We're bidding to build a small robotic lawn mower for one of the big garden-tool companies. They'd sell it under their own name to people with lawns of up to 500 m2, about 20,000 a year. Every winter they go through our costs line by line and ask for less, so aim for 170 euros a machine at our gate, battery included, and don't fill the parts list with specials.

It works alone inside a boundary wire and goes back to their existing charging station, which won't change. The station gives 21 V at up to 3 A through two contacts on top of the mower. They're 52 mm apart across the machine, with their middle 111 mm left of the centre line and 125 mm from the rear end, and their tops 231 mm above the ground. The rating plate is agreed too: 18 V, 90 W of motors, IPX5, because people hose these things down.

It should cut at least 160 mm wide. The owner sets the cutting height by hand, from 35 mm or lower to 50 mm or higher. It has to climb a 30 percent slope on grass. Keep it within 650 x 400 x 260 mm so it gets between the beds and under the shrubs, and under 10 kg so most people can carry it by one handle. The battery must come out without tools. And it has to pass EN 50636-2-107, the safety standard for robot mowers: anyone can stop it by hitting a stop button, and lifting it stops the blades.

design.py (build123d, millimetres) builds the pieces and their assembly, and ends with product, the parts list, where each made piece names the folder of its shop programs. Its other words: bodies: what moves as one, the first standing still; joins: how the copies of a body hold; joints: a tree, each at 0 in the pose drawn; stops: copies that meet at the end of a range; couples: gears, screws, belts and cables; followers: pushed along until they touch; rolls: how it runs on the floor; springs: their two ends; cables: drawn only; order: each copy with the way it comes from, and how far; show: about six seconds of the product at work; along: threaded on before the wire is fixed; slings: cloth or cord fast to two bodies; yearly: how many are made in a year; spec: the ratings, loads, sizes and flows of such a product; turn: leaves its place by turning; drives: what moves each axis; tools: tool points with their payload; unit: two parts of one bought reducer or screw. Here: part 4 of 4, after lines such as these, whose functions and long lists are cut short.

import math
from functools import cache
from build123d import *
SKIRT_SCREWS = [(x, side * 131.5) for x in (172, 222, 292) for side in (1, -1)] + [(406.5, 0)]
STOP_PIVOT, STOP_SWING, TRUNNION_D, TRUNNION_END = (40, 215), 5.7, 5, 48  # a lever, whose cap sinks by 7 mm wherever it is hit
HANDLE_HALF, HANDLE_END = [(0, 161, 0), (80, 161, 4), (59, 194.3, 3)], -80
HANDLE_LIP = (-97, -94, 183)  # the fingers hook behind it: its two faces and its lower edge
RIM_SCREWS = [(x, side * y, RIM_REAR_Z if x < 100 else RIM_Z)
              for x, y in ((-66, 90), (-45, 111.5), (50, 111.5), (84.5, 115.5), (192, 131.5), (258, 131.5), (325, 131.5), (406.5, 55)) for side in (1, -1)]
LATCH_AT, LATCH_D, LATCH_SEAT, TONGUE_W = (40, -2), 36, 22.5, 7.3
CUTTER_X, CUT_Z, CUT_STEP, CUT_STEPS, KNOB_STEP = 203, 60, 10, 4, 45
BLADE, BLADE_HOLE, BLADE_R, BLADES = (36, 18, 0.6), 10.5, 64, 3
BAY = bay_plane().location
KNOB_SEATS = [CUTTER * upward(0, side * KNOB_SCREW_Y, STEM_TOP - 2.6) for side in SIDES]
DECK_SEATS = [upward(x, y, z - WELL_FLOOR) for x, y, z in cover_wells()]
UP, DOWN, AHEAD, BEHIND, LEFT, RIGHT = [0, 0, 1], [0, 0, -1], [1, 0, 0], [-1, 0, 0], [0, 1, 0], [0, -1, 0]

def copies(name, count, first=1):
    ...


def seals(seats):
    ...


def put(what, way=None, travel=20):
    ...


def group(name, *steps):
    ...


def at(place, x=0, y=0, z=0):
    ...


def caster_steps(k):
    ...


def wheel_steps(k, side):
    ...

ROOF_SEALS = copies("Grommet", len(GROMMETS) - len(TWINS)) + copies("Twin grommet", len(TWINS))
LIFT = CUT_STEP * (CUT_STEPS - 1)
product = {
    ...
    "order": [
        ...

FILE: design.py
        group("top",
              put("Deck-1"), put("Display window-1", UP), put("Display board-1", DOWN, 40), put(copies("Display screw", 4), DOWN),
              put(copies("Rain electrode", 2), UP), put(copies("Rain terminal", 2), DOWN), put(copies("Rain nut", 2), DOWN),
              put("@contacts", UP), put("Contact cover-1", DOWN), put(copies("Contact screw", 2), DOWN),
              put("@button", DOWN, 50), put(copies("Stop spring", 2), DOWN, 50),
              put("Lamp board-2", DOWN), put(copies("Rear lamp screw", 2), DOWN), put("Rear lens-1", DOWN), put("@bumper", DOWN, 30),
              put(copies("Bumper screw", 4), DOWN),
              put("@shell", DOWN, 40), put("@cover", DOWN, 115), put(seals(DECK_SEATS), DOWN), put(copies("Deck screw", 10), DOWN), put(ROOF_SEALS, DOWN),
              put("Knob seal-1", DOWN, 80), put("Knob coupling-1", DOWN, 105), put("Knob-1", UP), put(seals(KNOB_SEATS), DOWN),
              put(copies("Knob screw", 2), DOWN)),
        put("@top", UP, 80), put(copies("Rim screw", len(RIM_SCREWS)), DOWN, 120),
        group("skirt", put("Skirt-1"), put("Comb-1", DOWN, 35), put(copies("Comb screw", 4), DOWN, 30)),
        *caster_steps(2), put("@skirt", DOWN, 115), put(copies("Skirt screw", len(SKIRT_SCREWS)), DOWN), *caster_steps(1),
        put("Shield-1", DOWN, 40), put(copies("Shield screw", 4), DOWN),
        group("disc", put("Blade disc-1"), put(copies("Blade insert", BLADES), DOWN), put("Disc hub-1", UP), put(copies("Disc washer", 3), DOWN),
              put(copies("Disc screw", 3), DOWN)),
        put("@disc", DOWN, 35), put("Hub washer-1", DOWN), put("Hub screw-1", DOWN), put(copies("Blade", BLADES), DOWN), put(copies("Blade screw", BLADES), DOWN),
        put("Battery-1", BEHIND, 135),
        group("hatch", put("Battery hatch-1"), put("Hatch gasket-1", AHEAD), put("Latch seal-1", BEHIND), put("Hatch latch-1", BEHIND),
              put("Latch tongue-1", AHEAD), put("Latch washer-1", AHEAD), put("Latch screw-1", AHEAD)),
        {"put": ["@hatch"], "turn": {"at": at(BAY, 56, 0, TONGUE_W + 3), "axis": UP, "angle": 5}, "path": [[-0.33, 3.7, 0], [-30, 0, 0]]},  # its tongue hooks under the keeper
        put("Hinge pin-1", DOWN, 85),
        *wheel_steps(1, 1), *wheel_steps(2, -1),
    ],
    "show": [
        {"move": {"height knob": KNOB_STEP * 2}, "seconds": 1},
        {"light": True, "move": {"blade disc": -1440}, "seconds": 0.7},
        {"move": {"roll": 600, "blade disc": -5760}, "seconds": 2, "steady": True},
        {"move": {"roll": 400, "left caster.turn": 180, "right caster.turn": 180, "blade disc": -8640}, "seconds": 1.3},
        {"move": {"stop button": STOP_SWING}, "seconds": 0.4},
        {"move": {"stop button": 0}, "seconds": 0.4},
    ],
    "spec": {"size": [562, 360, 230], "grams": 9000, "volts": 18, "watts": 90,
             "ip": 45,
             "work": [{"drive": "height knob", "by": "hand", "out": "cutter lift", "travel": LIFT, "newtons": 10}],
             "loads": [{"on": "Rear bumper-1", "newtons": 90, "way": UP, "at": [-90, 0, HANDLE_HALF[-1][1]]},  # lifted by its handle
                       {"on": "Rear bumper-1", "newtons": 90, "way": BEHIND, "at": [HANDLE_LIP[1], 0, HANDLE_LIP[2] + 5]},  # and carried nose down
                       {"joint": "height knob", "newton_metres": 4}, {"joint": "latch", "newton_metres": 1},
                       {"joint": "stop button", "newtons": 200}]},
}
